We run assembly and packing lines in eleven plants, with our own repair crews.
We need a six-axis collaborative robot arm that stands on a bench and hands parts between stations, beside people.

1. Volume: 400 arms a year, at no more than €9,000 each without the control box.
2. Load: 5 kg with the gripper, its centre of mass up to 50 mm ahead of the tool face, for two shifts a day.
3. Reach: 948 mm from the shoulder's axis to the axis about which the tool rolls.
4. Speed: at least 100°/s in the three joints nearest the bench, 150°/s in the others. Repeatability: ±0.05 mm.
5. The base and the tool turn at least 300° each way.
6. It works unfenced to ISO 10218-1 and ISO/TS 15066: it stops on contact, has nothing outside to snag and no seam that takes a finger, shows its state to every side, and is taught by leading it by hand.
7. It holds its load when power fails. A joint can then be freed without drive power.
8. Our benches have four M10 threads, 20 mm deep, on a 330 mm square. The foot stays within 450 × 450 mm. Two people lift the whole: 30 kg at most.
9. Our control boxes give 48 V DC (16 A), a second 48 V enable line (2 A) and a CAN pair, all through one five-pin M12 L-coded plug. Average draw: 250 W.
10. Our grippers fit ISO 9409-1-50-4-M6 and take 24 V, 0.4 A and two signals from a four-pin M8 socket.
11. Protection: IP54.
12. One of our fitters changes a failed joint on site, with hand tools, in half a shift.
13. The maker is a precision machine shop that buys its raw castings and mouldings. Tooling for the whole arm may cost €90,000, and three fitters do all assembly.

---

**What the outstretched arm asks of each joint**

The worst static case is the arm held out level, with the wrist turned so that the load lies farthest out. The payload's centre is then 1.02 m from the shoulder: 5 × 9.81 × 1.02 = 50 N m. I estimate the links beyond the shoulder at 13.6 kg, centred 0.49 m out, which adds 65 N m. The shoulder must hold about 115 N m, the elbow 48, the first wrist joint 12 and the second 8. Two shifts a day means that these loads must lie within continuous ratings, not peaks.

**Five pins put the amplifiers in the joints**

Six motors can't be fed from the control box through five pins. So each joint carries its own amplifier, and only a bus runs through the arm: 48 V, ground, enable and CAN. At 16 A, three contacts a pole carry 5.3 A each, under their 5.5 A limit if they share evenly; at the 250 W average it is 1.7 A. Beyond the elbow, behind an 8 A fuse, two contacts a pole carry 4 A each.

The brakes and gate drivers are fed by the enable line alone. If the drive rail is dead, that line can still open one joint's brake. All six coils take 36 W at full voltage. Held at half voltage they take a quarter of that, 9 W, which helps the 250 W average.

**Joints side by side, not in forks**

An in-line arm would hold each joint in a fork. The large drive is about 121 mm long from its output face to its board, so a fork would be wider still, with a second bearing and leads to bring round it. I set the links beside each other instead. Each joint is one coaxial, hollow drive in one housing, and a crossed roller bearing carries the next link from one side. The bus runs through the middle, so no lead shows between the base and the tool end.

The shoulder axis lies 97 mm above the plate. The lengths are 468 mm to the elbow, 352 mm to the first wrist joint and 128 mm to the roll axis, 948 mm in all.

**Two drive sizes for six joints**

A single size would be simplest to stock. But the large drive's main bought parts weigh 1.47 kg against 0.48 kg for the small one's. Three large drives in the wrist would add about 25 N m at the shoulder. That makes 140 N m, more than the drive's rating. Six sizes would break the price. Two sizes give 1,200 of each a year.

| | Base, shoulder, elbow | Wrist |
|---|---|---|
| Frameless motor | Ø85 × 15, 1.6 N m | Ø50 × 8, 0.25 N m |
| Strain wave gear | size 25, 120:1 | size 17, 120:1 |
| Rated, at 70 % efficiency | 134 N m | 21 N m |
| Peak | 217 N m | 54 N m |
| Brake × ratio | 216 N m | 48 N m |
| Crossed roller bearing | 50 × 80 × 13 | 30 × 55 × 10 |

The elbow's 48 N m is beyond the small drive, so it takes a large one. The gear's own limit for average torque is 140 N m, just above the large rating.

The tightest place in the torque path is friction under screws. In the large drive, eight M6 on Ø30 hold the gear's cup: 8 × 16 kN × 0.12 × 0.015 m = 230 N m, against a peak of 217. In the small one, six M4 on Ø23 hold about 58 against 54.

The drive's aluminium cases are turned from 6061-T6, with drilled bolt circles. The output flange is 7075-T6. Hub and coupling clamps are 42CrMo4, and the motor shaft is 303 stainless. Round parts suit a machine shop and need no tooling.

**Feeling contact without a torque sensor**

Six joint torque sensors would strain the price. Each drive has one magnetic encoder on the motor and one on the output instead, all read by chips on its board. Contact shows in the motor current and in the difference between the two angles. The hollow cable tube turns with the output and brings its angle back to the board. Two opposed readers cancel a sideways shift of the tube's free end.

**Housings that a sand mould can give**

Dies for five housings would take the tooling budget several times over, and 400 a year wouldn't repay them. The housings are sand-cast in A356, heat treated and machined. Their walls are 4.5 mm on the large ones and 4 mm on the wrist and forearm, about as thin as sand fills over such lengths. Strength doesn't set them: at the forearm's slimmest part, 217 N m over a section modulus of about 12,500 mm³ gives 17 MPa, against a fatigue strength of about 60 MPa for the alloy.

Casting asks for thick collars where the drives and couplings sit, with risers on them. Each drive's seat is bored in one holding with the room behind it, so core shift doesn't matter there. The end behind each drive is cut off on a slant and closed by a moulded PC-ABS cap, 2.2 mm thick, on three screws. Four moulds serve the six caps.

**A link that comes off with two screws**

A ring of screws in the joint would have to be reached from inside a closed housing. Instead, two steel half clamps wedge the lip of the link against that of the output flange. In the large joints two M4 screws press the faces together with an estimated 44 kN. Friction at the faces and through the clamp then holds 44 kN × 0.12 × (0.040 + 0.045 m) = 450 N m, twice the peak. Two dowels stand behind the friction. At 0° and 120° they let the link go on one way only. A rubber band covers the clamp and leaves a 1 mm seam to the moving housing.

**Leads that take a full turn**

With no slip ring, the bus must twist. The lead is held at the drive's board, lies in three slack turns in the tube, and slides through an open grommet into a loop in the next link. The tool's lead is held at the flange too, and has the turns only. The large bore of 16 mm takes a 5.7 mm bundle. The small one of 7 mm takes 4.7 mm, and 3.8 mm at the tool.

**Foot and tool end**

The arm's base bolts down on a Ø140 circle, far inside the bench's 330 mm square, so a plate joins them. At 390 × 390 × 20 mm it weighs 8.2 kg in aluminium. In steel it would weigh 24 kg and break the mass limit.

The tool flange, in 7075-T6, has the ISO face. Behind it lie the teach button, the M8 socket and a small board that makes the socket's 24 V. A lit acrylic ring of Ø80 goes all the way round, so it shows from every side.

**Building and repair**

Each drive is closed, wired, run and zeroed on the bench, then enters its housing from the front. Its output lip lies inside the heads of the mounting screws, so the flange stays on. The arm is then built upward from the plate.

To change a joint, the fitter takes off its cap and, for most joints, the neighbour's, unplugs the leads, pushes the band aside, opens the clamp and lifts off the next link. At the base and the tool end, one plug can be reached only then. Twelve M4 screws, or eight M3, release the drive. The new one comes with its lead and its zero.

**Check against the brief**

1. Price: not costed. Two drive sizes, sand patterns and the lack of torque sensors serve it.
2. Payload: met on static torque, 115 of 134 N m at the shoulder and 12 of 21 in the wrist. The links' masses are estimates, and the motors' heating over two shifts is to be tested. The gears' life at that duty has to be worked out.
3. Reach: met, 948 mm.
4. Speed: the drives are rated for 120 and 180°/s; to be tested under load. Repeatability: to be tested. One step of the 19-bit output encoder is 0.012 mm at 1 m.
5. Turning: met, 360° each way. The leads' life is to be tested.
6. Working beside people: the seam is 1 mm, and light and teach button are there. "Nothing to snag" is missed at the tool end, where the M8 socket stands 13 mm out of the flange. The flange needs a smooth, rounded hood round the socket and its plug; its size has to be worked out, and it adds mass at the tool. Contact stopping, leading by hand and both standards are to be tested.
7. Holding: met, 216 N m against 115 at the shoulder and 48 against 12 in the wrist. Release after a power failure needs a battery behind the control box's enable line. The brief names none, so the buyer must confirm it; then release is to be tested.
8. Bench: met, a 390 mm foot on the bench's threads. Mass is 27 kg by estimate, to be weighed.
9. Supply: met on plug and lines. The 250 W average is to be tested.
10. Gripper: met on face and socket, with 0.5 A.
11. IP54: to be tested. Caps and couplings rely on a film of sealant that each repair must renew.
12. Joint change: to be timed.
13. Tooling and labour: not costed. The hours that 2,400 drives a year ask of three fitters have to be worked out. Four cap moulds for 2,400 caps a year are the poorest value in the tooling.

Two more weak spots could hurt someone. The screw friction above has only 6 to 7 % over the peak torque, so tightening must be controlled. A slip there lies beyond the brake, so diamond-coated friction shims must go between cup and hub in the large drive, and between hub and output flange in the small one; their grip is to be tested. In the small drive the shim at the bearing's inner ring must grow by the friction shim's thickness, or that ring comes loose.

And there are no hard stops: the controller alone keeps the upper arm off the bench, which its elbow end would meet at about 97° from upright. Fixed stops at the shoulder joint must end the swing while a hand still has room above plate and bench; their angle has to be worked out, and they cost some reach low down.

**An arm that can still slip, crush and snag**

The model that follows has neither friction shims, stops nor hood yet. All three hold up its release, because people work within the arm's reach.

design.py (build123d, millimetres) builds the pieces and their assembly, and ends with product, the parts list, where each made piece names the folder of its shop programs. Its other words: bodies: what moves as one, the first standing still; joins: how the copies of a body hold; joints: a tree, each at 0 in the pose drawn; couples: gears, screws, belts and cables; cables: drawn only; order: each copy with the way it comes from, and how far; show: about six seconds of the product at work; stands: false if it is held, hung or bolted down; mounted: what a wall, door or bench holds; part_of: the larger machine; yearly: how many are made in a year; spec: the ratings, loads, sizes and flows of such a product; drives: what moves each axis; tools: tool points with their payload; unit: two parts of one bought reducer or screw. Part 1 of 3:

FILE: design.py
"""Six-axis collaborative arm, 5 kg payload, 948 mm reach, on its mounting plate."""
import functools
import math
from collections import namedtuple

from build123d import *


# ---------------------------------------------------------------- axes
PLATE, PLATE_T = 390, 20
BASE_H = 27  # mounting face to the J1 seam
SHOULDER_RISE, SHOULDER_OUT = 70, 73  # J1 seam to the J2 axis, J1 axis to the J2 seam
UPPER_ARM, FOREARM = 468, 352  # J2 to J3, J3 to J4
WRIST_1_OUT, WRIST_2_OUT = 53, 64  # J4 seam to the J5 axis, J5 seam to the J6 axis
WRIST_LEG = 64  # J4 axis to the J5 seam, and J5 axis to the J6 seam
TOOL_L = 40  # J6 seam to the tool face
POSE = (-25, 33, -58, 50, 70, 0)
TRAVEL = (360, 360, 160, 360, 360, 360)  # each way
PAYLOAD = 5  # kg

# ---------------------------------------------------------------- screws
# Socket screws in the drives are class 12.9. Screws go in with medium thread locker, which also seals the through threads; the gear room's clamped faces take flange sealant.
# Thread locker cracks PC-ABS, so the caps' screws have a dry nylon patch instead.
Thread = namedtuple("Thread", "pitch head key clear counterbore")
METRIC = {2: Thread(0.4, 3.8, 1.5, 2.2, 4.2), 2.5: Thread(0.45, 4.5, 2, 2.7, 5), 3: Thread(0.5, 5.5, 2.5, 3.2, 5.8),
          4: Thread(0.7, 7, 3, 4.3, 7.3), 5: Thread(0.8, 8.5, 4, 5.3, 9), 6: Thread(1, 10, 5, 6.6, 11),
          8: Thread(1.25, 13, 6, 9, 14), 10: Thread(1.5, 16, 8, 11, 17)}
Bolts = namedtuple("Bolts", "count m length circle start", defaults=(0, 0))
LEAD = 0.4  # lead-in on bores, spigots and shaft ends
SLIP, WIDE_SLIP, PRESS, BOND = 0.03, 0.12, 0.02, 0.05  # on diameter: a pilot's play, that of a wide rim, a press fit's grip, a glue line
REGISTER = 0.01  # the play of the pilots that centre the gear's three parts on each other; they are turned to gauge

# ---------------------------------------------------------------- joint drives
# A drive lies along z: 0 is the joint's seam, +z leads into the housing that holds the motor, +x toward the rest of that link.
GAP = 1  # between the end face of a drive's housing and its output flange
BAND_T, BAND_GAP, BAND_EDGE, BAND_GRIP = 1, 1, 0.4, 0.15  # the band over the coupling's clamp lies captive between the two links' shoulders; its gap is the joint's dark seam
# Two steel half clamps wedge the lip of a link against that of an output flange. Screws drawn to 5.5 kN (small: 3) press the faces together with 44 kN (24):
# the joint slips at 450 N m (150) and gapes at 900 (300), and two dowels stand behind the friction.
CLAMP_FLANK, CLAMP_SPLIT, CLAMP_PLAY = 20, 2, 0.3
CLAMP_FLOOR, CLAMP_ROOT = 0.6, 0.5  # the groove's floor stands off the lips, and has this radius at both roots
CLAMP_FIXTURE = (45, 135)  # each half is screwed down through holes at these angles while the ring is parted
DOWEL_ANGLES, DOWEL_PLAY, DOWEL_ROOM = (0, 120), 0.05, 0.3  # the first dowel clocks the link by a radial slot with this play; elsewhere the flange leaves both this room
SPLINE_PIN_PLAY = 0.1  # the spigot centres the motor case and the screws carry its torque; the pin only clocks it, with this play, in a blind hole that keeps the grease from the motor
NOSE, SEAL_LIP = -0.5, 0.7  # front of the bearing housing, and the lip that the seal stops on
# Bearing rings come up to 0.12 under their width. Each clamped ring has a shim, picked so that the two stand a nip proud of their seat; the screws close the gap.
NIP, SHIM, SHIM_GRADES, SHIM_PLAY = 0.03, 0.2, (0.14, 0.38, 0.02), 0.2  # the grades: thinnest, thickest, step
WASHER_ROOM, WASHER_FREE, WASHER_SET = 1, 1.5, 0.2  # the wave washer's room, its free height, and how far it is drawn into the bearing
RELIEF, TUBE_COLLAR = 0.5, 1
TRACK_OVERRUN, TRACK_LEAD = 1.5, 15  # the tube's seal track runs this far past the seal, and ends in a cone of this angle
GROMMET_T, GROMMET_L, GROMMET_GRIP, GUIDE_WALL = 0.8, 2.5, 0.2, 0.7
ROTOR_OVERHANG, SHIELD_LIP, BRAKE_PILOT = 0.8, 1, (1.5, 1)  # the brake stands in a collar of this width and height
SNAP_T, SNAP_W, SNAP_DEPTH = 0.5, 1.2, 0.3  # the spiral ring behind the rear bearing, and its groove
CODE_PITCH, CODE_RUN_OUT, CODE_LIP = 0.5, 1, 0.6  # the motor's code ring screws on against a shoulder, the output's until its lip meets a shim on the tube's end
NONIUS_GAP, CODE_SHIM, CODE_SHIM_GRADES = 0.4, 0.4, (0.1, 0.7, 0.05)  # that shim is picked to give the output's ring this gap to its readers
CODE_TRACK, READER_OFFSET, READER_ANGLE = (2.5, 2.2), 0.3, 210  # width and height of the motor ring's magnet; how far outside its rim the reader's middle lies, and where
STANDOFF, BOARD_T, READER, MOTOR_READER, READER_T, READER_GAP = 5, 1.6, 5, 3, 1, 0.5
SLOTS, POLES, AIR_GAP = 18, 20, 0.6
SOCKET_BODY, SOCKET_H, PLUG_L = {2: (7.6, 5.95), 1.5: (6.1, 5.25)}, 2, 1.5  # Pico-Lock sockets by pitch: depth, and width beyond the pins
LEAD_ANGLE = -25  # where the motor's wires leave the end shield
CLIP_T, CLIP_W, CLIP_LIFT = 0.8, 3, 2  # the clip that holds the link's lead on the board
BRIDGE_W, BRIDGE_HEAD, BRIDGE_WEB, BRIDGE_FOOT, BRIDGE_T = 20, 22.2, 32, 41, 3  # the heat bridge: its width, the x of its head, web and foot, its wall
BRIDGE_SCREW, BRIDGE_SPOT, PAD_W, PAD_T, PAD_SET = (3, 8), (38, 5), 5, 1, 0.2
# The ways of the bus plugs. A contact bears 5.5 A.
BUS = {10: (*["+48V"] * 3, *["GND"] * 3, "ENABLE", None, "CANH", "CANL"), 8: (*["+48V"] * 2, *["GND"] * 2, "ENABLE", None, "CANH", "CANL"), 4: ("+48V", "GND", "CANH", "CANL")}
BUNDLE, BUNDLE_GRIP = {10: 5.7, 8: 4.7, 4: 3.8}, 0.2  # each lead's diameter over the short sleeve where it is held, and how much tighter a grommet or clip is bored
TUBE_WAYS = (10, 10, 8, 8, 8, 4)  # the lead in each joint's tube
Ring = namedtuple("Ring", "bore od width")
Lip = namedtuple("Lip", "d height t")
Shim = namedtuple("Shim", "bore od z t grades", defaults=(SHIM, SHIM_GRADES))
Pin = namedtuple("Pin", "d length radius angle", defaults=(0, 0))
Phase = namedtuple("Phase", "angle r low y high")  # a motor wire: its angle in the notch, r and z of its first bend, y and z of its second
Socket = namedtuple("Socket", "ways pitch x y angle under", defaults=(False,))


def polar(radius, angle):
    return radius * math.cos(math.radians(angle)), radius * math.sin(math.radians(angle))


def board_sockets(bus_ways, bus_x, bus_y, motor_ways, motor_x, side, angle):
    """The bus sockets face each other under the cap's opening; the drive's own leads plug in below the board, each into another housing."""
    return dict(link=Socket(bus_ways, 2, bus_x, -bus_y, 90), tube=Socket(bus_ways, 2, bus_x, bus_y, -90), motor=Socket(motor_ways, 2, motor_x, 0, 0, True),
                brake=Socket(2, 1.5, *polar(side, angle), angle, True), thermistor=Socket(3, 1.5, *polar(side, -angle), -angle, True))


class Drive:
    """The sizes of one joint size, and the heights at which they stack up."""

    def __init__(self, **sizes):
        vars(self).update(sizes)
        self.flange_face = -GAP - self.flange_t
        self.joint_z = (self.flange_face - GAP) / 2 + 0.2
        self.root = self.lip.d / 2 - self.lip.height
        self.bearing_top = self.bearing_z + self.bearing.width
        self.hub_z = self.bearing_z + self.flange_pilot
        self.mounting_z = self.mounting.m + 0.5
        self.parting_z = self.bearing_top - self.gear_spigot[1]
        self.cup_z = self.bearing_top + self.hub_shoulder
        self.spline_top = self.cup_z + self.cup_l
        self.spline_z = self.spline_top - self.spline_w
        self.shaft_z = self.spline_top - self.wave_pilot - 0.3
        self.washer_z = self.spline_top + self.front_lip
        self.front_z = self.washer_z + WASHER_ROOM
        self.front_top = self.front_z + self.front.width
        self.wall_top = self.spline_top + self.case_wall
        self.stack_z = self.wall_top + 1 + self.winding
        self.rotor_z, self.rotor_top = self.stack_z - ROTOR_OVERHANG, self.stack_z + self.stack + ROTOR_OVERHANG
        self.winding_top = self.stack_z + self.stack + self.winding
        self.shield_z = self.winding_top + 1
        self.boss_z = self.rotor_top + RELIEF
        self.rear_z = self.boss_z + SHIELD_LIP
        self.rear_top = self.rear_z + self.rear.width
        self.retainer_z = self.rear_top + SHIM
        self.brake_z = self.retainer_z + self.retainer_t
        self.shield_t = self.brake_z - self.shield_z
        self.brake_top = self.brake_z + self.brake_l
        self.board_z = self.brake_top + STANDOFF
        self.code_top, self.nonius_top = self.board_z - READER_T - READER_GAP, self.board_z - READER_T - NONIUS_GAP
        self.tube_top = self.nonius_top - CODE_LIP - CODE_SHIM
        self.code_z, self.shaft_top = self.brake_top - 5, self.brake_top - 1
        self.case_top = self.brake_z + 1 if self.shield_radial else self.shield_z + 1.5


# The output's ring is read by two chips that face each other, so that a sideways shift of the tube cancels. A chip sits midway between the ring's two tracks:
# iC-MU150 on 32 pole pairs (radii 15.3 and 11.7), iC-MU200 on 16 (10.2 and 6.2).
# The motor's ring has as many poles on its face as the rotor, so that its reader gives the electrical angle. Just outside the rim, the radial and the tangential field
# are alike, 50 to 85 mT. The steel wall within the magnet keeps the field at the output's tracks to 2 mT.
LARGE = Drive(  # J1 to J3
    name="Large", joints=(0, 1, 2), skin_d=114, wall=4.5, mouth_d=108, mouth_depth=22, throat_d=92, collar=14,
    lip=Lip(92, 2, 2.2), flange_t=9, flange_pilot=3, opening_d=70, coupling=Bolts(2, 4, 16, 102), coupling_seat=7, dowel=Pin(5, 10, 39.5), dowel_seat=7,
    mounting=Bolts(12, 4, 25, 100, 15), closing=Bolts(4, 3, 16, 100), mounting_pin=Pin(3, 8, 50, 30), output=Bolts(8, 6, 20, 40, 22.5), output_sunk=6.5,
    bearing=Ring(50, 80, 13), bearing_z=4, rollers=(64.3, 4.9), seal=Ring(60, 72, 3.5), hub_shoulder=3.2,
    gear=25, ratio=120, cup_d=63, cup_l=31.8, cup_wall=0.8, boss=Ring(20, 40, 5.3), clamp_t=2, cup_bolts=Bolts(8, 6, 16, 30),
    spline_d=85, spline_w=10, spline_bolts=Bolts(16, 4, 35, 75), spline_pin=Pin(4, 20), pin_seat=3.5, spline_grip=5.5, wave_pilot=2, wave_bolts=Bolts(6, 3, 12, 33.5),
    gear_case_d=91, gear_spigot=(87, 4), case_d=91, case_spigot=4, case_wall=6, cord=1.5,
    stator_d=85, stack=15, winding=5.5, stator_bore=63, stator_rim=2.2, rotor_bore=51, wire=2, torque=1.6, amps=9.2,
    phases=(Phase(-3, 41, 96, -8, 97), Phase(0, 42, 94, -8, 95), Phase(3, 40, 96, 0, 100)),
    bearings=(6808, 6806), front=Ring(40, 52, 7), front_lip=2, washer=(0.4, 6, 55), rear=Ring(30, 42, 7), shaft_bore=20.5, brake_seat=(28, 25), code_seat=24,
    shield_d=86, shield_boss=62, shield_radial=True, shield_bolts=Bolts(4, 2.5, 8, 91, 45), notch=9, retainer_d=60, retainer_t=2, retainer_bolts=Bolts(3, 2.5, 8, 49),
    brake_d=60, brake_l=13, brake_disc=3, holding=1.8, coil=7, brake_bolts=Bolts(3, 3, 20, 54, 60), standoffs=(34, -34, 108, -108), stud=6, board_screw=5,
    tube=Ring(16, 19, 0), tube_thread=18, tube_press=0.03, tube_seal=Ring(19, 27, 4), codes=(17, 21.5),
    board=[(-23, 13), (-10.5, 28.5), (-5, 30), (24.5, 30), (42.5, 15)], reader=("iC-MU150", 32, 19), reader_r=13.5, sockets=board_sockets(10, 8, 20.5, 10, 36, 38, 40), bridge=True,
    loop=22, band="#e3e4e3 rubber", cap_screw=(3, 8), boss_d=9.4, lug=6, rated=134, peak=217, speed=120,
    grams=dict(rollers=(157, 113), gear=(210, 84, 126), motor=(189, 180, 120), front=(17, 15), rear=(13, 11), brake=(190, 18), codes=(12, 10), seal=6, tube_seal=3, standoff=1.2, washer=0.9))
SMALL = Drive(  # J4 to J6
    name="Small", joints=(3, 4, 5), skin_d=78, wall=4, mouth_d=73, mouth_depth=17, throat_d=62, collar=12,
    lip=Lip(61, 1.5, 1.9), flange_t=8, flange_pilot=2.5, opening_d=42, coupling=Bolts(2, 3, 12, 69), coupling_seat=4.5, dowel=Pin(3, 8, 25), dowel_seat=5.5,
    mounting=Bolts(8, 3, 20, 67, 22.5), closing=Bolts(4, 2.5, 12, 67), mounting_pin=Pin(2.5, 6, 33.5, 45), output=Bolts(6, 4, 16, 23, 30), output_sunk=4.5,
    bearing=Ring(30, 55, 10), bearing_z=3, rollers=(42.1, 3.8), seal=Ring(38, 47, 2.5), hub_shoulder=2.1,
    gear=17, ratio=120, cup_d=42.8, cup_l=27.9, cup_wall=0.5, boss=Ring(10, 27.2, 3.6), clamp_t=1.5, cup_bolts=Bolts(6, 5, 12, 19),
    spline_d=60, spline_w=6.5, spline_bolts=Bolts(16, 3, 30, 54), spline_pin=Pin(3, 16), pin_seat=4.5, spline_grip=4.5, wave_pilot=1.5, wave_bolts=Bolts(4, 2.5, 8, 19.5),
    gear_case_d=61.7, gear_spigot=(61, 3), case_d=60, case_spigot=3, case_wall=3, cord=1,
    stator_d=50, stack=8, winding=4, stator_bore=35, stator_rim=1.6, rotor_bore=26, wire=1.4, torque=0.25, amps=3.4,
    phases=(Phase(-4, 27, 69, -4, 72), Phase(0, 24, 67, -2, 76), Phase(4, 27, 69, 0, 73)),
    bearings=(6705, 6703), front=Ring(25, 32, 4), front_lip=1.2, washer=(0.25, 5, 15), rear=Ring(17, 23, 4), shaft_bore=11, brake_seat=(16, 14), code_seat=14,
    shield_d=60, shield_boss=34, shield_radial=False, shield_bolts=Bolts(3, 2.5, 8, 55), notch=7, retainer_d=33.5, retainer_t=1.5, retainer_bolts=Bolts(3, 2, 5, 27.5, 60),
    brake_d=42, brake_l=11, brake_disc=2, holding=0.4, coil=5, brake_bolts=Bolts(3, 2, 14, 37), standoffs=(34, -34, 180), stud=3, board_screw=5,
    tube=Ring(7, 10, 0), tube_thread=9, tube_press=0.02, tube_seal=Ring(10, 14, 3), codes=(11.7, 15.5),
    board=[(-21.5, 3), (-7, 22.5), (-3, 24), (13.5, 24), (24.5, 15)], reader=("iC-MU200", 16, 18), reader_r=8.2, sockets=board_sockets(8, 4, 13.5, 6, 24, 26.5, 50), bridge=False,
    loop=18, band="#c4c6c8 rubber", cap_screw=(2.5, 6), boss_d=7.8, lug=4.5, rated=21, peak=54, speed=180,
    grams=dict(rollers=(71, 49), gear=(75, 30, 45), motor=(40, 43, 28), front=(4, 3), rear=(2.2, 1.8), brake=(75, 6), codes=(4, 3), seal=2, tube_seal=0.5, standoff=0.6, washer=0.2))

# ---------------------------------------------------------------- housings
# A housing lies in its XY plane and is symmetric about it; Y is the axis of its own drive.
# A row is one section: its inner point (x, y), its outer point (x, y), its half width, and how far out its widest line lies.
SHOULDER_ROWS = ((57, 0, -57, 0, 57, 0.5), (57, 3, -57, 25, 57, 0.5), (57, 6, -57, 60, 57, 0.5), (57, 9, -56, 97, 57, 0.53),
                 (58, 12, -19, 131, 57, 0.55), (60, 13, 28, 130, 57, 0.5), (63, 13, 63, 127, 57, 0.5))
UPPER_HEAD = ((57, 0, -57, 0, 57, 0.5), (57, 7, -59, 35, 58, 0.5), (57, 17, -60, 92, 58, 0.55), (60, 25, -28, 121, 58, 0.57),
              (75, 33, 32, 132, 54, 0.55), (135, 36, 130, 126, 47, 0.52))
UPPER_WAIST = (UPPER_ARM / 2, 44, UPPER_ARM / 2, 125, 41, 0.5)
FOREARM_ROOT = ((57, 10, -57, 10, 57, 0.5), (57, 12, -57, 23, 57, 0.5), (57, 14, -55, 39, 55, 0.52), (61, 17, -21, 73, 52, 0.55),
                (75, 18, 46, 98, 45, 0.5), (125, 20, 120, 96, 39, 0.5), (195, 22, 195, 93, 35, 0.5))
FOREARM_HEAD = ((39, 0, -39, 0, 39, 0.5), (39, 3, -39, 25, 40, 0.5), (39, 7, -40, 73, 40, 0.55), (42, 10, -16, 99, 39, 0.66),
                (55, 14, 25, 101, 37, 0.62), (95, 21, 90, 91, 34, 0.5))
WRIST_HEAD = ((39, 0, -39, 0, 39, 0.5), (39, 7, -39, 22, 40, 0.5), (39, 14, -40, 50, 40, 0.5), (39, 20, -39, 79, 40, 0.52),
              (40, 24, -11, 107, 40, 0.55), (42, 25, 22, 105, 40, 0.5), (44, 25, 44, 103, 39, 0.5))
WRIST_2_NECK = (55, 25, 55, 103, 39, 0.5)
# A cap is what a slanted plane cuts off a housing: the plane's height on the axis and its slant, the pair of screws and the single one.
Cap = namedtuple("Cap", "height slant pair single")
ARM_CAP = Cap(109, 22, (-26, 26), 40)
SHOULDER_CAP = Cap(110, 24, (-28, 25), 38)
FOREARM_CAP = Cap(82, 21, (-19, 18.5), 30)
WRIST_CAP = Cap(88, 25, (-19, 18.5), 27)
CAP_WALL, CAP_RIM, CAP_FLOOR, CAP_DRAFT = 2.2, 0.6, 2, 1  # a square rim in place of a feather edge
SEAT_RELIEF = 1.2  # the opening under a cap is cored this far into the wall, so that its rim ends in a square land
SOCKET_COLLAR, SOCKET_LEDGE, DRIVE_PLAY = 6, 2, 1  # cast metal behind a coupling's neck and within its bore, and the milled room behind a drive's motor and round its brake

# ---------------------------------------------------------------- base, plate and tool end
BASE_D, LOBE_D, LOBE_BLEND, LOBE_H = 124, 26, 50, 10
BASE_EDGE = 0.4  # the break on the lobes' edges
BASE_BOLTS, BASE_BOLT_FLOOR = Bolts(4, 8, 20, 140, 45), 6
BASE_DOWEL = (6, 12, 53, 90)  # diameter, length, radius, angle
BASE_SLOT = (8, BASE_DOWEL[0] + DOWEL_PLAY, BASE_DOWEL[1] / 2 + 1)  # one dowel places the base, the other clocks it in a radial slot: length, width, depth
INLET_M, INLET_GRIP, INLET_TAIL, INLET_Z, INLET_FACE, INLET_FLAT = 12, 10, 20, 8.2, 61, 24  # M12 x 1 panel thread of the supply socket, and its flat
BASE_ROOM, BASE_FLOOR = 69, 4.5  # the room for the connector and the service loop
CONNECTOR, CONNECTOR_PLUG, CONNECTOR_PITCH, CONNECTOR_X = (16, 17, 7), 8, 3, 21  # Micro-Fit 3.0, two rows of five: the socket's width, length and height, and the plug's free length
SADDLE_W, SADDLE_EAR = 6, 4  # the flat clamp over the connector, and how far beside it its screw stands
PLUG_D, PLUG_REACH, CORD_D, CORD_END = 15, 42, 9, -250  # the supply lead and its M12 L-coded plug
PLUG_POCKET, POCKET_CORNER = (44, 32, 3), 10  # in the plate, for fingers under the plug's nut
PLATE_BOLTS, PLATE_BOLT_SUNK, PLATE_CORNER, PLATE_EDGE = Bolts(4, 10, 30, 466, 45), 3, 4, 0.5
BENCH = PLATE_BOLTS.length + PLATE_BOLT_SUNK - PLATE_T  # the bolts' tips stand in the bench
ADAPTER_FLOOR, ADAPTER_PILOT, ADAPTER_HOLE = 3, 1, 25  # a finger reaches the tool board's bus socket through the hole
LIGHT_D, LIGHT_W, LIGHT_WALL = 80, 4.5, 1.5
TOOL_D, TOOL_SPIGOT, TOOL_ROOM, TOOL_FLOOR = 68, 62, 41, 2
ISO_RIM, ISO_RECESS, ISO_DEPTH, ISO_BOLTS, ISO_PIN = 63, 31.5, 6, Bolts(4, 6, 7, 50, 45), 6  # ISO 9409-1-50-4-M6
TOOL_BOLTS = Bolts(6, 3, 10, 50, 30)
PORT_Z, PORT_FACE, PORT_SEAT, BUTTON_M, OUTLET_M, PORT_PITCH = -25.5, 33, 14, 12, 10, 0.75  # teach button and M8 tool socket
BUTTON_HEAD, BUTTON_RISE, OUTLET_RISE, PORT_TAIL = 13.6, 7, 14, 13
TOOL_BOARD_D, TOOL_STANDOFFS = 39, Bolts(3, 2, 4, 32, 0)
LED_BOARD, LED_WIRE = Ring(62.6, 76, 1), (3, 4.5, 60)  # width, depth and angle of the open slot for its wires
TOOL_SOCKETS = dict(tube=Socket(4, 2, 1, -7, 90), light=Socket(2, 1.5, *polar(17.5, LED_WIRE[2]), LED_WIRE[2]), ports=Socket(6, 1.5, 1, 6.5, -90, True))
ADAPTER_FACE = SMALL.flange_face - RELIEF - ADAPTER_FLOOR
LIGHT_Z = ADAPTER_FACE - ADAPTER_PILOT
TOOL_BOARD_Z = ADAPTER_FACE - STANDOFF

# ---------------------------------------------------------------- slack in the leads
COIL_TURNS, COIL_FILL, COIL_END = 3, 0.7, 14  # a lead's turns in its tube, the share of the free room that they take, and the run from a grommet to them
LOOP_BEND, WIRE_BEND = 8, 3  # the radius from a joint's axis into its service loop; that of a single wire, in diameters

UP, DOWN = (Align.CENTER, Align.CENTER, Align.MIN), (Align.CENTER, Align.CENTER, Align.MAX)
OVER = Rot(180, 0, 0)


# ================================================================ places, holes and turned outlines
def angles(bolts):
    return [bolts.start + k * 360 / bolts.count for k in range(bolts.count)]


def behind(bolts, z):
    """A bolt circle on a face that looks toward +z."""
    return [Pos(*polar(bolts.circle / 2, a), z) for a in angles(bolts)]


def before(bolts, z):
    """A bolt circle on a face that looks toward -z."""
    return [place * OVER for place in behind(bolts, z)]


def sideways(radius, angle, z):
    return Rot(0, 0, angle) * Pos(radius, 0, z) * Rot(0, 90, 0)


def around(bolts, diameter, z):
    """Radial places on a rim."""
    return [sideways(diameter / 2, a, z) for a in angles(bolts)]


# A set of like holes: each place lies on the entry face with its z out of the metal.
Holes = namedtuple("Holes", "places d depth through m pitch thread counterbore sunk cone reamed", defaults=(False, 0, 0, 0, 0, 0, 0, False))


def tapped(places, m, grip, through=False, pitch=0):
    """Tapped through a wall of that thickness, or blind for a screw that grips so far."""
    pitch = pitch or METRIC[m].pitch
    thread = grip if through else round(grip + 1.6 * pitch, 1)
    return Holes(places, round(m - pitch, 2), grip if through else round(thread + 2 * pitch + 0.3, 1), through, m, pitch, thread)


def cleared(places, m, depth, sunk=0, countersunk=False):
    return Holes(places, METRIC[m].clear, depth, True, counterbore=METRIC[m].counterbore if sunk else 0, sunk=sunk, cone=round(2.24 * m, 2) * countersunk)


def reamed(places, d, depth, through=False):
    return Holes(places, d, depth, through, reamed=True)


def heads(holes):
    """Where the screws of these holes seat."""
    return [place * Pos(0, 0, -holes.sunk) for place in holes.places]


def drill(*sets):
    """Cuts sets of holes into the part that is being built."""
    for h in sets:
        floor = h.depth + 0.8 * h.through
        steps = [(h.d / 2, floor)]
        if h.m:
            steps = [(h.m / 2, floor)] if h.through else [(h.m / 2, h.thread), (h.d / 2, h.thread), *steps]
        if h.counterbore:
            steps = [(h.counterbore / 2, h.sunk), (steps[0][0], h.sunk), *steps]
        if h.cone:
            steps = [(h.cone / 2, 0), (h.d / 2, (h.cone - h.d) / 2), *steps]
        tool = lathed([(0, 0.3), (steps[0][0], 0.3), *[(r, -z) for r, z in steps], (0, -floor)])
        with Locations(*h.places):
            add(tool, mode=Mode.SUBTRACT)


def broken(outline):
    """An outline of corners (r, z) or (r, z, chamfer), with its chamfers cut."""
    points = []
    for last, corner, following in zip([outline[-1], *outline], outline, [*outline[1:], outline[0]]):
        here = Vector(*corner[:2])
        ends = [here + (Vector(*p[:2]) - here).normalized() * corner[2] for p in (last, following)] if len(corner) > 2 else [here]
        points += [(round(p.X, 4), round(p.Y, 4)) for p in ends]
    return [p for p, q in zip(points, [*points[1:], points[0]]) if p != q]


def half_section(outline):
    return Face(Wire.make_polygon([(r, 0, z) for r, z in broken(outline)]))


def lathed(outline):
    return Solid.revolve(half_section(outline), 360, Axis.Z)


def hoop(bore, od, z0, z1):
    return [(bore / 2, z0), (od / 2, z0), (od / 2, z1), (bore / 2, z1)]


def turned(outline, holes=()):
    """A turned piece with its holes."""
    with BuildPart() as piece:
        revolve(half_section(outline), Axis.Z)
        drill(*holes)
    return piece.part


# ================================================================ housings and caps
def reflected(rows, length):
    return tuple((length - xi, yi, length - xo, yo, half, crest) for xi, yi, xo, yo, half, crest in rows[::-1])


def faired(rows):
    """Four times as many rows, on the cubic spline that the given ones control."""
    for _ in range(2):
        knots = [rows[0], *(tuple((a + 6 * b + c) / 8 for a, b, c in zip(*three)) for three in zip(rows, rows[1:], rows[2:]))]
        between = [tuple((a + b) / 2 for a, b in zip(*two)) for two in zip(rows, rows[1:])]
        rows = [row for pair in zip(knots, between) for row in pair] + [rows[-1]]
    return rows


def arch(inner, outer, crest, half):
    """The upper half of a section: two quarter ellipses that meet over the widest line."""
    turns, lift = [k * math.pi / 12 for k in range(13)], Vector(0, 0, half)
    points = [crest + ((inner if math.cos(t) > 0 else outer) - crest) * abs(math.cos(t)) + lift * math.sin(t) for t in turns]
    return Edge.make_spline(points, [lift, -lift], parameters=turns, scale=False)


@functools.cache
def skin(rows, wall=0):
    """The smooth body through the rows; with a wall, the room inside it."""
    rows, arches = faired(rows), []
    inner, outer = [Vector(*r[:2]) for r in rows], [Vector(*r[2:4]) for r in rows]
    for k, (*_, half, crest) in enumerate(rows):
        across = (outer[k] - inner[k]).normalized()
        a, b = across, -across
        if 0 < k < len(rows) - 1:
            a, b = ((line[k + 1] - line[k - 1]).normalized().rotate(Axis.Z, turn) for line, turn in ((inner, 90), (outer, -90)))
        near, far, widest = inner[k] + a * wall, outer[k] + b * wall, inner[k] + (outer[k] - inner[k]) * crest
        across = (far - near).normalized()
        arches.append(arch(near, far, near + across * (widest - near).dot(across), half - wall))
    top = Shell.make_loft([Wire([a]) for a in arches]).face()
    ends = [Face(Wire([a, a.mirror(Plane.XY)])) for a in (arches[0], arches[-1])]
    return Solid(Shell([top, top.mirror(Plane.XY), *ends]))


def frame(origin, x, z):
    return Location(Plane(origin, x_dir=x, z_dir=z))


NEAR = frame((0, 0, 0), (1, 0, 0), (0, 1, 0))
# A housing: its rows, its drives (size and place), the coupling to the drive of another link, and its cap.
Housing = namedtuple("Housing", "rows size mouths coupled coupling cap")
SHOULDER = Housing(SHOULDER_ROWS, LARGE, [NEAR], LARGE, frame((SHOULDER_OUT, SHOULDER_RISE, 0), (0, 1, 0), (1, 0, 0)), SHOULDER_CAP)
UPPER = Housing((*UPPER_HEAD, UPPER_WAIST, *reflected(UPPER_HEAD, UPPER_ARM)), LARGE, [NEAR, frame((UPPER_ARM, 0, 0), (-1, 0, 0), (0, 1, 0))], None, None, ARM_CAP)
FORE = Housing((*FOREARM_ROOT, *reflected(FOREARM_HEAD, FOREARM)), SMALL, [frame((FOREARM, 0, 0), (-1, 0, 0), (0, 1, 0))], LARGE, frame((0, 0, 0), (1, 0, 0), (0, -1, 0)), FOREARM_CAP)
WRIST_1 = Housing(WRIST_HEAD, SMALL, [NEAR], SMALL, frame((WRIST_1_OUT, WRIST_LEG, 0), (0, -1, 0), (1, 0, 0)), WRIST_CAP)
WRIST_2 = Housing((*WRIST_HEAD, WRIST_2_NECK), SMALL, [NEAR], SMALL, frame((WRIST_2_OUT, WRIST_LEG, 0), (0, -1, 0), (1, 0, 0)), WRIST_CAP)


def cap_seat(cap):
    return Pos(0, 0, cap.height) * Rot(0, -cap.slant, 0)


def cap_spots(cap):
    return [cap.pair, (cap.pair[0], -cap.pair[1]), (cap.single, 0)]


def mouth_outline(s):
    """The bore that takes a drive: an H7 pilot, the shoulder that it is screwed to, and the throat."""
    deep = s.mouth_depth + s.collar + 0.5
    return [(0, -1), (s.mouth_d / 2 + LEAD, -1), (s.mouth_d / 2 + LEAD, 0), (s.mouth_d / 2, LEAD), (s.mouth_d / 2, s.mouth_depth),
            (s.throat_d / 2, s.mouth_depth), (s.throat_d / 2, deep), (0, deep)]


def drive_room(s):
    """What is milled out of the lugs and the wall round the motor and the brake, in one holding with the mouth, wherever the core has left them."""
    case, brake, top = s.throat_d / 2, s.brake_d / 2 + DRIVE_PLAY, s.brake_z + BRAKE_PILOT[1] + DRIVE_PLAY
    return [(0, s.stack_z), (case, s.stack_z), (case, top), (brake, top), (brake, s.brake_top + DRIVE_PLAY), (0, s.brake_top + DRIVE_PLAY)]


def pin_place(pin, z):
    return Pos(*polar(pin.radius, pin.angle), z)


def mouth_holes(s):
    return [tapped(before(s.mounting, s.mouth_depth), s.mounting.m, s.mounting_z + s.mounting.length - s.mouth_depth),
            reamed([pin_place(s.mounting_pin, s.mouth_depth) * OVER], s.mounting_pin.d, s.mounting_pin.length / 2 + RELIEF)]


def coupling_bore(s):
    """The H7 bore that an output flange's spigot stands in, from the link's end face inward."""
    return [(s.opening_d / 2, s.joint_z, LEAD), (s.opening_d / 2, s.flange_face - RELIEF)]


def coupling_neck(s):
    """From the link's shoulder through the clamp's groove to the edge of its lip."""
    return [(s.root, s.flange_face), (s.root, s.joint_z - s.lip.t), (s.lip.d / 2, s.joint_z - s.lip.t), (s.lip.d / 2, s.joint_z)]


def dowel_places(s, z):
    return [pin_place(s.dowel._replace(angle=a), z) for a in DOWEL_ANGLES]


def coupling_holes(s):
    """The dowels are pressed home in these blind holes, and stand out less far than the spigot."""
    return reamed(dowel_places(s, s.joint_z), s.dowel.d, s.dowel_seat)


def cap_holes(h):
    return tapped([Pos(*spot) for spot in cap_spots(h.cap)], h.size.cap_screw[0], h.size.lug, through=True)


def moved(place, holes):
    return holes._replace(places=[place * p for p in holes.places])


def collar(outer, inner, front, back):
    """A disc whose back runs out into the wall on a slope."""
    return [(0, front), (outer, front), (outer, back + math.copysign(0.7 * (outer - inner), back - front)), (inner, back), (0, back)]


def drive_collar(h):
    """In the shoulder its rim runs on into the coupling's collar, so that no thin sand stands between the two"""
    s = h.size
    centre, front, rim, *back = collar(s.skin_d / 2 - 1, s.throat_d / 2 + 1.5, -1, s.mouth_depth + s.collar)
    edge = [(SHOULDER_OUT, front[1]), (SHOULDER_OUT, rim[1])] if h is SHOULDER else [front]
    return [centre, *edge, rim, *back]


def cap_opening(h, mouth):
    """The face of the opening in a cap's seat."""
    seat = Plane(mouth * cap_seat(h.cap))
    return split(skin(h.rows, h.size.wall - SEAT_RELIEF), bisect_by=seat, keep=Keep.BOTTOM, mode=Mode.PRIVATE).faces().filter_by(seat)[0]


def core(h):
    """The room in a housing, less the collars that its bores are cut in and the lugs for its cap."""
    s = h.size
    with BuildPart() as room:
        add(skin(h.rows, s.wall))
        for mouth in h.mouths:
            extrude(cap_opening(h, mouth), amount=-s.lug)
            add(mouth * lathed(drive_collar(h)), mode=Mode.SUBTRACT)
            with BuildSketch(Plane(mouth * cap_seat(h.cap)).offset(-s.lug)):
                for x, y in cap_spots(h.cap):
                    with Locations(Pos(x, y) * Rot(0, 0, math.degrees(math.atan2(y, x))) * Pos(20, 0)):
                        SlotCenterToCenter(40, s.boss_d - 1)
            extrude(amount=s.lug + 2, mode=Mode.SUBTRACT)
        if h.coupled:
            c = h.coupled
            add(h.coupling * lathed(collar(c.skin_d / 2 + 2, c.skin_d / 2 - c.wall - 3, 0, c.flange_face - SOCKET_COLLAR)), mode=Mode.SUBTRACT)
            add(h.coupling * lathed(hoop(0, c.opening_d - 2 * SOCKET_LEDGE, c.flange_face - SOCKET_COLLAR - 0.5, 0)))
    return room.part


def housing(h):
    with BuildPart() as casting:
        add(skin(h.rows))
        if h.coupled:
            c = h.coupled
            add(h.coupling * lathed([(0, c.flange_face - 1), (c.root, c.flange_face - 1), *coupling_neck(c)[1:], (0, c.joint_z)]))
            add(h.coupling * lathed([(0, c.joint_z), (c.opening_d / 2 + LEAD, c.joint_z), *coupling_bore(c), (0, c.flange_face - RELIEF)]), mode=Mode.SUBTRACT)
        add(core(h), mode=Mode.SUBTRACT)
        for mouth in h.mouths:
            add(mouth * lathed(mouth_outline(h.size)), mode=Mode.SUBTRACT)
            add(mouth * lathed(drive_room(h.size)), mode=Mode.SUBTRACT)
            with Locations(mouth * cap_seat(h.cap)):
                Box(200, 150, 50, align=UP, mode=Mode.SUBTRACT)
            drill(*[moved(mouth, holes) for holes in mouth_holes(h.size)], moved(mouth * cap_seat(h.cap), cap_holes(h)))
        if h.coupled:
            drill(moved(h.coupling, coupling_holes(h.coupled)))
    return casting.part


def make_shoulder():
    return housing(SHOULDER)


def make_upper_arm():
    return housing(UPPER)


def make_forearm():
    return housing(FORE)


def make_wrist_1():
    return housing(WRIST_1)


def make_wrist_2():
    return housing(WRIST_2)


def cap_dome(h):
    """The outside of a cap, standing on its seat, with the wells of its screws."""
    thread, draft = METRIC[h.size.cap_screw[0]], math.tan(math.radians(CAP_DRAFT))
    well = lathed([(0, -1), (thread.clear / 2, -1), (thread.clear / 2, CAP_FLOOR), (thread.counterbore / 2, CAP_FLOOR), (thread.counterbore / 2 + 20 * draft, CAP_FLOOR + 20), (0, CAP_FLOOR + 20)])
    with BuildPart() as dome:
        add((h.mouths[0] * cap_seat(h.cap)).inverse() * skin(h.rows))
        split(bisect_by=Plane.XY.offset(CAP_RIM))
        extrude(dome.faces().filter_by(GeomType.PLANE), amount=CAP_RIM, dir=(0, 0, -1))
        with Locations(*cap_spots(h.cap)):
            add(well, mode=Mode.SUBTRACT)
    return dome.part


def cap_room(h):
    """The hollow of a cap, less its bosses."""
    with BuildPart() as room:
        add((h.mouths[0] * cap_seat(h.cap)).inverse() * skin(h.rows, CAP_WALL))
        split(bisect_by=Plane.XY.offset(-1))
        with BuildSketch(Plane.XY.offset(-2)):
            for x, y in cap_spots(h.cap):
                with Locations((x, y)):
                    Circle(h.size.boss_d / 2)
        extrude(amount=25, taper=-CAP_DRAFT, mode=Mode.SUBTRACT)
    return room.part


def make_cap(h):
    with BuildPart() as cap:
        add(cap_dome(h))
        add(cap_room(h), mode=Mode.SUBTRACT)
    return cap.part


def flank(s, radius):
    """The z of the cone that the flange's lip and the clamp bear on."""
    return round(s.joint_z + s.lip.t + (s.lip.d / 2 - radius) * math.tan(math.radians(CLAMP_FLANK)), 3)


def clamp_outline(s):
    bore, floor, rim, half = s.root + CLAMP_PLAY, s.lip.d / 2 + CLAMP_FLOOR, s.skin_d / 2 - BAND_T, s.flange_t / 2 - 0.1
    return [(bore, s.joint_z - half), (rim, s.joint_z - half, 0.3), (rim, s.joint_z + half, 0.3), (bore, s.joint_z + half), (bore, flank(s, bore)), (floor, flank(s, floor)),
            (floor, s.joint_z - s.lip.t), (bore, s.joint_z - s.lip.t)]


def clamp_holes(s):
    """One end takes a screw's head, the other the thread of the second screw."""
    x, (_, m, length, *_), entry, end = s.coupling.circle / 2, s.coupling, s.skin_d / 4 + 3, CLAMP_SPLIT / 2
    high = clamp_outline(s)[3][1]
    return dict(head=cleared([Pos(x, entry, s.joint_z) * Rot(-90, 0, 0)], m, entry - end, sunk=entry - s.coupling_seat),
                thread=tapped([Pos(-x, end, s.joint_z) * Rot(90, 0, 0)], m, length - s.coupling_seat - end),
                fixture=cleared([Pos(*polar(x, a), high) for a in CLAMP_FIXTURE], m, 2 * (high - s.joint_z)))


def clamp_window(s):
    """Width, first and last y of the slot that takes away the thin wall beside a screw's head."""
    width = s.coupling.m + 1
    return width, s.coupling_seat + width / 2, s.skin_d / 6


def make_coupling_clamp(s):
    width, first, last = clamp_window(s)
    with BuildPart() as half:
        revolve(half_section(clamp_outline(s)), Axis.Z)
        fillet(half.edges().filter_by(GeomType.CIRCLE).group_by(SortBy.RADIUS)[1], CLAMP_ROOT)
        split(bisect_by=Plane.XZ.offset(-CLAMP_SPLIT / 2), keep=Keep.BOTTOM)
        drill(*clamp_holes(s).values())
        with BuildSketch(Plane.YZ.offset(s.coupling.circle / 2)):
            with Locations(((first + last) / 2, s.joint_z)):
                SlotCenterToCenter(last - first, width)
        extrude(amount=2 * width, mode=Mode.SUBTRACT)
    return half.part


def band_outline(s):
    bore, rim = s.skin_d / 2 - BAND_T - BAND_GRIP, s.skin_d / 2
    return [(bore, s.flange_face), (rim, s.flange_face), (rim, -BAND_GAP, BAND_EDGE), (bore, -BAND_GAP)]


def make_band(s):
    return turned(band_outline(s))


# ================================================================ base and plate
INLET = sideways(INLET_FACE, 180, INLET_Z - BASE_H)
CONNECTOR_SEAT = Pos(CONNECTOR_X, 0, BASE_FLOOR - BASE_H)


def base_slope():
    """The outer and the inner end (r, z) of the cone on the lobes."""
    return ((BASE_BOLTS.circle + LOBE_D) / 2 + 1, LOBE_H - BASE_H), (LARGE.skin_d / 2 + 2, LARGE.flange_face)


def base_outline():
    """About the J1 seam, like the flange that stands in it."""
    s, tip, floor = LARGE, base_slope()[0][0], BASE_FLOOR - BASE_H
    return [(0, -BASE_H), (tip, -BASE_H), *base_slope(), *coupling_neck(s), *coupling_bore(s),
            (BASE_ROOM / 2, s.flange_face - RELIEF), (BASE_ROOM / 2, floor), (0, floor)]


def base_arcs():
    """The lobed outline, anticlockwise: each arc's end and radius, negative where it is hollow."""
    body, lobe, out = BASE_D / 2, LOBE_D / 2, BASE_BOLTS.circle / 2
    spread = math.degrees(math.acos(((body + LOBE_BLEND) ** 2 + out ** 2 - (lobe + LOBE_BLEND) ** 2) / (2 * (body + LOBE_BLEND) * out)))
    arcs = []
    for a in angles(BASE_BOLTS):
        centre = Vector(polar(out, a))
        first, last = (centre + (Vector(polar(body + LOBE_BLEND, a + way * spread)) - centre).normalized() * lobe for way in (-1, 1))
        arcs += [(polar(body, a - spread), body), ((first.X, first.Y), -LOBE_BLEND), ((last.X, last.Y), lobe), (polar(body, a + spread), -LOBE_BLEND)]
    return arcs


def base_dowels(z):
    return behind(Bolts(2, *BASE_DOWEL[:2], 2 * BASE_DOWEL[2], BASE_DOWEL[3]), z)


def base_slot():
    """Its x points at the other dowel."""
    return base_dowels(-BASE_H)[1] * Rot(0, 0, BASE_DOWEL[3]) * OVER


def base_clips():
    """The screws of the clip that holds the service loop, and of the connector's clamp."""
    return [Pos(clip_centre(LARGE)[0], LARGE.loop, BASE_FLOOR - BASE_H) * Rot(0, 0, 180), CONNECTOR_SEAT * Pos(-CONNECTOR[0] / 2 - SADDLE_EAR, 0)]


def base_holes():
    top = LARGE.flange_face
    return dict(bolts=cleared(behind(BASE_BOLTS, top), BASE_BOLTS.m, top + BASE_H, sunk=top + BASE_H - BASE_BOLT_FLOOR), dowel=coupling_holes(LARGE),
                pin=reamed([base_dowels(-BASE_H)[0] * OVER], BASE_DOWEL[0], BASE_SLOT[2]),
                clips=tapped(base_clips(), LARGE.brake_bolts.m, BASE_FLOOR, through=True),
                inlet=tapped([INLET], INLET_M, INLET_GRIP, pitch=1)._replace(depth=INLET_FACE - BASE_ROOM / 2 + 1))


def base_plan():
    arcs = base_arcs()
    with BuildSketch() as plan:
        with BuildLine():
            for (start, _), (end, radius) in zip([arcs[-1], *arcs], arcs):
                RadiusArc(start, end, -radius)
        make_face()
        with Locations((-INLET_FACE, 0)):
            Rectangle(BASE_D / 2, INLET_FLAT, align=(Align.MAX, Align.CENTER), mode=Mode.SUBTRACT)
    return plan.sketch


def make_base():
    inlet = base_holes()["inlet"]
    with BuildPart() as base:
        revolve(half_section(base_outline()), Axis.Z)
        extrude(base_plan(), amount=BASE_H, dir=(0, 0, -1), mode=Mode.INTERSECT)
        slope, sole = base.faces().filter_by(GeomType.CONE).sort_by(SortBy.AREA)[-1], base.faces().sort_by(Axis.Z)[0]
        chamfer(slope.outer_wire().edges() + sole.edges(), BASE_EDGE)
        with BuildSketch(base_slot()):
            SlotOverall(*BASE_SLOT[:2])
        extrude(amount=-BASE_SLOT[2], mode=Mode.SUBTRACT)
        drill(*base_holes().values())
        with Locations(INLET * Pos(0, 0, -inlet.depth)):  # the drill's point runs out in the floor
            Cone(0, inlet.d / 2, 0.3 * inlet.d, align=DOWN, mode=Mode.SUBTRACT)
    return base.part


def plate_holes():
    return dict(corners=cleared(behind(PLATE_BOLTS, PLATE_T), PLATE_BOLTS.m, PLATE_T, sunk=PLATE_BOLT_SUNK),
                base=tapped(behind(BASE_BOLTS, PLATE_T), BASE_BOLTS.m, PLATE_T, through=True), pins=reamed(base_dowels(PLATE_T), BASE_DOWEL[0], BASE_DOWEL[1] / 2))


def make_plate():
    with BuildPart() as plate:
        Box(PLATE, PLATE, PLATE_T, align=UP)
        chamfer(plate.edges().filter_by(Axis.Z), PLATE_CORNER)
        chamfer(plate.edges().group_by(Axis.Z)[-1], PLATE_EDGE)
        with BuildSketch(Plane.XY.offset(PLATE_T)):
            with Locations((-BASE_D / 2, 0)):
                RectangleRounded(*PLUG_POCKET[:2], POCKET_CORNER, align=(Align.MAX, Align.CENTER))
        extrude(amount=-PLUG_POCKET[2], mode=Mode.SUBTRACT)
        drill(*plate_holes().values())
    return plate.part


# ================================================================ the made pieces of a drive
def slip(d):
    """The radius of a pilot for a bore of this diameter."""
    return (d - (WIDE_SLIP if d > 95 else SLIP)) / 2


def register(d):
    """The radius of a pilot that centres a part of the gear."""
    return (d - REGISTER) / 2


def shoulders(bearing):
    """The radii of the shoulders that touch a ball bearing's inner ring only, and its outer ring only."""
    ring = round(0.15 * (bearing.od - bearing.bore), 1)
    return bearing.bore / 2 + ring, bearing.od / 2 - ring


def flange_outline(s):
    """Its lip lies within the heads of the mounting screws, so that it stays on when the drive is fitted."""
    spigot, rim, pilot, pocket, floor = slip(s.opening_d), s.lip.d / 2, slip(s.bearing.bore), s.boss.bore / 2 + TUBE_COLLAR + RELIEF, s.hub_z - TUBE_COLLAR - RELIEF
    return [(s.tube.bore / 2, s.flange_face, LEAD), (spigot, s.flange_face, LEAD), (spigot, s.joint_z), (rim, s.joint_z), (rim, flank(s, rim)), (s.root, flank(s, s.root)), (s.root, -GAP),
            (s.seal.bore / 2, -GAP), (s.seal.bore / 2, s.bearing_z - SHIM, LEAD), (pilot, s.bearing_z - SHIM), (pilot, s.hub_z - NIP, LEAD), (pocket, s.hub_z - NIP), (pocket, floor), (s.tube.bore / 2, floor)]


def dowel_slot(s):
    """Length, width and depth of the blind slot for the first dowel."""
    return s.dowel.d + 2 * DOWEL_ROOM, s.dowel.d + DOWEL_PLAY, s.dowel.length - s.dowel_seat + DOWEL_ROOM


def flange_holes(s):
    return dict(output=cleared(before(s.output, s.flange_face), s.output.m, s.hub_z - s.flange_face, sunk=s.output_sunk),
                dowel=Holes([dowel_places(s, s.joint_z)[1] * OVER], s.dowel.d + DOWEL_ROOM, dowel_slot(s)[2]))


def make_output_flange(s):
    length, width, depth = dowel_slot(s)
    with BuildPart() as flange:
        revolve(half_section(flange_outline(s)), Axis.Z)
        with BuildSketch(Plane.XY.offset(s.joint_z)):
            with PolarLocations(s.dowel.radius, 1, DOWEL_ANGLES[0]):
                SlotOverall(length, width)
        extrude(amount=depth, mode=Mode.SUBTRACT)
        drill(*flange_holes(s).values())
    return flange.part


def hub_outline(s):
    pilot = register(s.bearing.bore)
    return [(s.boss.bore / 2, s.hub_z, LEAD), (pilot, s.hub_z, LEAD), (pilot, s.bearing_top), (s.seal.bore / 2, s.bearing_top), (s.seal.bore / 2, s.cup_z, LEAD), (s.boss.bore / 2, s.cup_z)]

def hub_holes(s):
    return {name: tapped(behind(bolts, s.cup_z), bolts.m, s.cup_z - s.hub_z, through=True) for name, bolts in (("output", s.output), ("cup", s.cup_bolts))}


def make_output_hub(s):
    return turned(hub_outline(s), hub_holes(s).values())


def tube_seats(s):
    """The corners (r, z) of what is ground in one holding: the press seat, the flexspline's pilot and the seal's track."""
    tight, pilot, track, boss_top = (s.boss.bore + s.tube_press) / 2, register(s.boss.bore), slip(s.tube.od), s.cup_z + s.boss.width
    return [(tight, s.hub_z), (tight, s.cup_z - 1), (pilot, s.cup_z), (pilot, boss_top), (track, boss_top + 1), (track, s.shaft_z + s.tube_seal.width + TRACK_OVERRUN)]


def tube_outline(s):
    """Pressed into the hub with retaining compound, it centres the flexspline and brings the output's angle back to the board.
    The seal's lip passes clear over thread and sleeve, and rides up a cone onto its track, which is case-hardened to 58 HRC and plunge-ground to Ra 0.4."""
    bore, collar, sleeve, end, (track, track_end) = s.tube.bore / 2, s.boss.bore / 2 + TUBE_COLLAR, s.tube_thread / 2, s.tube_top, tube_seats(s)[-1]
    cone = round((track - sleeve) / math.tan(math.radians(TRACK_LEAD)), 1)
    return [(bore, s.hub_z - TUBE_COLLAR), (collar, s.hub_z - TUBE_COLLAR), (collar, s.hub_z), *tube_seats(s), (sleeve, track_end + cone), (sleeve, end, 0.3), (bore, end)]


def make_cable_tube(s):
    return turned(tube_outline(s))


def bearing_housing_outline(s):
    rebate, rim, lip, spigot = (s.mounting.circle - METRIC[s.mounting.m].head - 1) / 2, slip(s.mouth_d), s.seal.bore / 2 + 1, register(s.gear_spigot[0])
    back, end = s.parting_z - NIP, s.bearing_top - 0.2
    return [(lip, NOSE), (rebate, NOSE, LEAD), (rebate, s.mounting_z), (rim, s.mounting_z), (rim, back, LEAD), (spigot, back), (spigot, end, 0.3),
            (s.bearing.od / 2, end, LEAD), (s.bearing.od / 2, s.bearing_z - SHIM), (s.seal.od / 2, s.bearing_z - SHIM, 0.3), (s.seal.od / 2, NOSE + SEAL_LIP), (lip, NOSE + SEAL_LIP)]


def bearing_housing_holes(s):
    return {name: cleared(before(bolts, s.mounting_z), bolts.m, s.parting_z - s.mounting_z) for name, bolts in (("mounting", s.mounting), ("closing", s.closing))}


def make_bearing_housing(s):
    return turned(bearing_housing_outline(s), bearing_housing_holes(s).values())


def clamp_sizes(s):
    """Bore and outer diameter of the washer under the flexspline's screws."""
    return s.boss.bore + 0.4, s.boss.od


def make_clamp_washer(s):
    bore, od = clamp_sizes(s)
    with BuildPart() as washer:
        with BuildSketch():
            Circle(od / 2)
            Circle(bore / 2, mode=Mode.SUBTRACT)
            with PolarLocations(s.cup_bolts.circle / 2, s.cup_bolts.count):
                Circle(METRIC[s.cup_bolts.m].clear / 2, mode=Mode.SUBTRACT)
        extrude(amount=s.clamp_t)
    return washer.part


def cup_room(s):
    return s.cup_d / 2 + 1.1


def gear_case_outline(s):
    recess, rim, top = s.gear_spigot[0] / 2, slip(s.mouth_d), s.spline_top + s.case_spigot - 0.3
    return [(cup_room(s), s.bearing_top), (recess, s.bearing_top), (recess, s.parting_z, 0.3), (rim, s.parting_z), (rim, s.mouth_depth, LEAD), (s.gear_case_d / 2, s.mouth_depth),
            (s.gear_case_d / 2, top), (s.spline_d / 2, top, 0.3), (s.spline_d / 2, s.spline_z), (cup_room(s), s.spline_z, LEAD)]


def gear_case_holes(s):
    """The first hole of the circular spline takes the pin that clocks the motor, the others take screws."""
    seat, flange, wall, (pin, *screwed) = s.spline_top + s.spline_grip - s.spline_bolts.length, s.mouth_depth - s.parting_z, s.spline_z - s.bearing_top, before(s.spline_bolts, s.bearing_top)
    return dict(mounting=cleared(before(s.mounting, s.parting_z), s.mounting.m, flange), closing=tapped(before(s.closing, s.parting_z), s.closing.m, flange, through=True),
                dowel=reamed([pin_place(s.mounting_pin, s.parting_z) * OVER], s.mounting_pin.d, flange, True),
                spline=cleared(screwed, s.spline_bolts.m, wall, sunk=seat - s.bearing_top), pin=reamed([pin], s.spline_pin.d, wall, True))


def make_gear_case(s):
    return turned(gear_case_outline(s), gear_case_holes(s).values())


def o_ring_groove(s):
    """Its root radius, and where it begins and ends."""
    middle = s.spline_top + s.case_spigot / 2 - 0.2
    return s.spline_d / 2 - 0.8 * s.cord, middle - 0.7 * s.cord, middle + 0.7 * s.cord


def winding_trough(s):
    """Inner and outer radius of the room for the front windings."""
    return s.stator_bore / 2, s.stator_d / 2 - s.stator_rim + 1


def motor_case_outline(s):
    """As turned: the trough for the windings is milled."""
    spigot, seat, lip, (root, z0, z1), ledge = register(s.spline_d), (s.stator_d + BOND) / 2, shoulders(s.front)[1], o_ring_groove(s), winding_trough(s)[1]
    step = s.spline_top + s.case_spigot
    outside = [(spigot, step), (s.case_d / 2, step), (s.case_d / 2, s.case_top, LEAD)] if s.case_d > s.spline_d else [(spigot, s.case_top, LEAD)]
    mouth = [(s.shield_d / 2, s.case_top, LEAD), (s.shield_d / 2, s.shield_z), (seat, s.shield_z)] if s.shield_radial else [(seat, s.case_top, 0.2)]
    return [(lip, s.spline_top + RELIEF), (cup_room(s), s.spline_top + RELIEF), (cup_room(s), s.spline_top), (spigot, s.spline_top, 0.3), (spigot, z0), (root, z0), (root, z1), (spigot, z1),
            *outside, *mouth, (seat, s.stack_z), (ledge, s.stack_z), (ledge, s.front_top), (s.front.od / 2, s.front_top, LEAD), (s.front.od / 2, s.washer_z), (lip, s.washer_z)]


def shield_rim(s, diameter):
    return around(s.shield_bolts, diameter, s.shield_z + s.shield_t / 2)


def motor_case_holes(s):
    m, pin_hole, (pin, *front) = s.shield_bolts.m, s.spline_pin.d + SPLINE_PIN_PLAY, before(s.spline_bolts, s.spline_top)
    if s.shield_radial:
        return dict(spline=tapped(front, s.spline_bolts.m, s.case_wall, through=True), pin=reamed([pin], pin_hole, s.pin_seat),
                    shield=cleared(shield_rim(s, s.case_d), m, (s.case_d - s.shield_d) / 2, countersunk=True))
    return dict(spline=tapped(front, s.spline_bolts.m, s.spline_grip), pin=reamed([pin], pin_hole, s.pin_seat),
                shield=tapped(behind(s.shield_bolts, s.case_top), m, s.shield_bolts.length - s.brake_z + s.case_top))


def make_motor_case(s):
    inner, outer = winding_trough(s)
    with BuildPart() as case:
        revolve(half_section(motor_case_outline(s)), Axis.Z)
        revolve(half_section(hoop(2 * inner, 2 * outer, s.wall_top, s.stack_z)), Axis.Z, mode=Mode.SUBTRACT)
        drill(*motor_case_holes(s).values())
    return case.part


def shaft_outline(s):
    bore, front, rear, code = s.shaft_bore / 2, (s.front.bore + PRESS / 2) / 2, (s.rear.bore + PRESS / 2) / 2, s.code_seat / 2
    collar, rotor, brake, first, second = s.rotor_bore / 2 + 1, slip(s.rotor_bore), s.brake_seat[0] / 2, shoulders(s.front)[0], shoulders(s.rear)[0]
    seal, floor, groove, end = s.tube_seal.od / 2, s.shaft_z + s.tube_seal.width, s.rear.bore / 2 - SNAP_DEPTH, s.brake_z - 0.2
    return [(bore, floor), (seal, floor), (seal, s.shaft_z, 0.3), (front, s.shaft_z, LEAD), (front, s.front_top), (first, s.front_top), (first, s.front_top + 0.3), (collar, s.front_top + 0.3), (collar, s.rotor_z),
            (rotor, s.rotor_z), (rotor, s.rotor_top, LEAD), (second, s.rotor_top), (second, s.rear_z), (rear, s.rear_z), (rear, s.rear_top), (groove, s.rear_top),
            (groove, s.rear_top + SNAP_T), (rear, s.rear_top + SNAP_T), (rear, end, 0.2), (brake, end), (brake, s.code_z, 0.3), (code, s.code_z), (code, s.shaft_top, 0.3), (bore, s.shaft_top)]


def shaft_holes(s):
    return dict(wave=tapped(before(s.wave_bolts, s.shaft_z), s.wave_bolts.m, s.wave_bolts.length - s.shaft_z + s.spline_z))


def make_motor_shaft(s):
    round_d, flats = s.brake_seat
    with BuildPart() as shaft:
        revolve(half_section(shaft_outline(s)), Axis.Z)
        with Locations((0, 0, s.brake_z)):  # two flats drive the brake's disc
            with PolarLocations(flats / 2, 2):
                Box(round_d - flats, round_d, s.code_z - s.brake_z, align=(Align.MIN, Align.CENTER, Align.MIN), mode=Mode.SUBTRACT)
        drill(*shaft_holes(s).values())
    return shaft.part


def shield_outline(s):
    """The rear bearing is clamped between its lip and the retainer, and takes the gear's thrust both ways."""
    boss, lip, floor, recess = s.shield_boss / 2, shoulders(s.rear)[1], s.retainer_z - NIP, s.retainer_d / 2 + 0.05
    brake, top = s.brake_d / 2 + 0.05, s.brake_z + BRAKE_PILOT[1]
    edge = register(s.shield_d) if s.shield_radial else (s.shield_d - WIDE_SLIP) / 2
    rim = [(edge, s.shield_z, 0.3)] if s.shield_radial else [(register(s.stator_d + BOND), s.shield_z, 0.2), (register(s.stator_d + BOND), s.case_top), (edge, s.case_top)]
    ledge = [(brake, s.brake_z), (recess, s.brake_z)] * (recess < brake)
    return [(lip, s.boss_z), (boss, s.boss_z), (boss, s.shield_z), *rim, (edge, s.brake_z, 0.3), (brake + BRAKE_PILOT[0], s.brake_z), (brake + BRAKE_PILOT[0], top), (brake, top, 0.3),
            *ledge, (recess, floor), (s.rear.od / 2, floor, 0.3), (s.rear.od / 2, s.rear_z), (lip, s.rear_z)]


def bridge_spots(z):
    return [Pos(BRIDGE_SPOT[0], side * BRIDGE_SPOT[1], z) for side in (1, -1)]


def shield_holes(s):
    m, floor = s.shield_bolts.m, s.retainer_z - NIP
    if s.shield_radial:
        rim = tapped(shield_rim(s, s.shield_d), m, s.shield_bolts.length - (s.case_d - s.shield_d) / 2)
    else:
        rim = cleared(behind(s.shield_bolts, s.brake_z), m, s.brake_z - s.case_top)
    top, under = (floor, s.boss_z) if s.retainer_d > s.brake_bolts.circle else (s.brake_z, s.shield_z)
    holes = dict(rim=rim, brake=tapped(behind(s.brake_bolts, top), s.brake_bolts.m, top - under, through=True),
                 retainer=tapped(behind(s.retainer_bolts, floor), s.retainer_bolts.m, floor - s.boss_z, through=True))
    return holes | ({"bridge": tapped(bridge_spots(s.brake_z), BRIDGE_SCREW[0], s.shield_t, through=True)} if s.bridge else {})


def notch_radius(s):
    """Where the round end of the notch for the motor's wires is centred."""
    return max(s.brake_d + 1, s.shield_boss + 1) / 2 + s.notch / 2


def make_end_shield(s):
    with BuildPart() as shield:
        revolve(half_section(shield_outline(s)), Axis.Z)
        with BuildSketch(Plane.XY.offset(s.shield_z)):
            with PolarLocations(notch_radius(s) + s.notch, 1, LEAD_ANGLE):
                SlotCenterToCenter(2 * s.notch, s.notch)
        extrude(amount=s.shield_t + BRAKE_PILOT[1], mode=Mode.SUBTRACT)
        drill(*shield_holes(s).values())
    return shield.part


def retainer_sizes(s):
    """Bore and outer diameter of the plate that clamps the rear bearing's outer ring."""
    return 2 * shoulders(s.rear)[1], s.retainer_d - 0.4


def retainer_holes(s):
    """The large one reaches under the brake's screws."""
    holes = {"retainer": cleared(behind(s.retainer_bolts, s.retainer_t), s.retainer_bolts.m, s.retainer_t, countersunk=True)}
    return holes | ({"brake": cleared(behind(s.brake_bolts, s.retainer_t), s.brake_bolts.m, s.retainer_t)} if s.retainer_d > s.brake_bolts.circle else {})


def make_bearing_retainer(s):
    with BuildPart() as plate:
        with BuildSketch():
            Circle(retainer_sizes(s)[1] / 2)
            Circle(retainer_sizes(s)[0] / 2, mode=Mode.SUBTRACT)
        extrude(amount=s.retainer_t)
        drill(*retainer_holes(s).values())
    return plate.part


def bridge_outline():
    """(x, z): from its foot on the end shield, between the brake and the motor's socket, to the pad under the board's power stage."""
    s = LARGE
    foot, back, neck, top = s.brake_z, BRIDGE_WEB + BRIDGE_T, BRIDGE_HEAD + PAD_W, s.board_z - PAD_T + PAD_SET
    under, over = s.brake_top + RELIEF, s.board_z - SOCKET_H - RELIEF
    return [(BRIDGE_WEB, foot), (BRIDGE_FOOT, foot), (BRIDGE_FOOT, foot + BRIDGE_T), (back, foot + BRIDGE_T), (back, over), (neck, over), (neck, top), (BRIDGE_HEAD, top), (BRIDGE_HEAD, under), (BRIDGE_WEB, under)]


def bridge_holes():
    return cleared(bridge_spots(LARGE.brake_z + BRIDGE_T), BRIDGE_SCREW[0], BRIDGE_T)
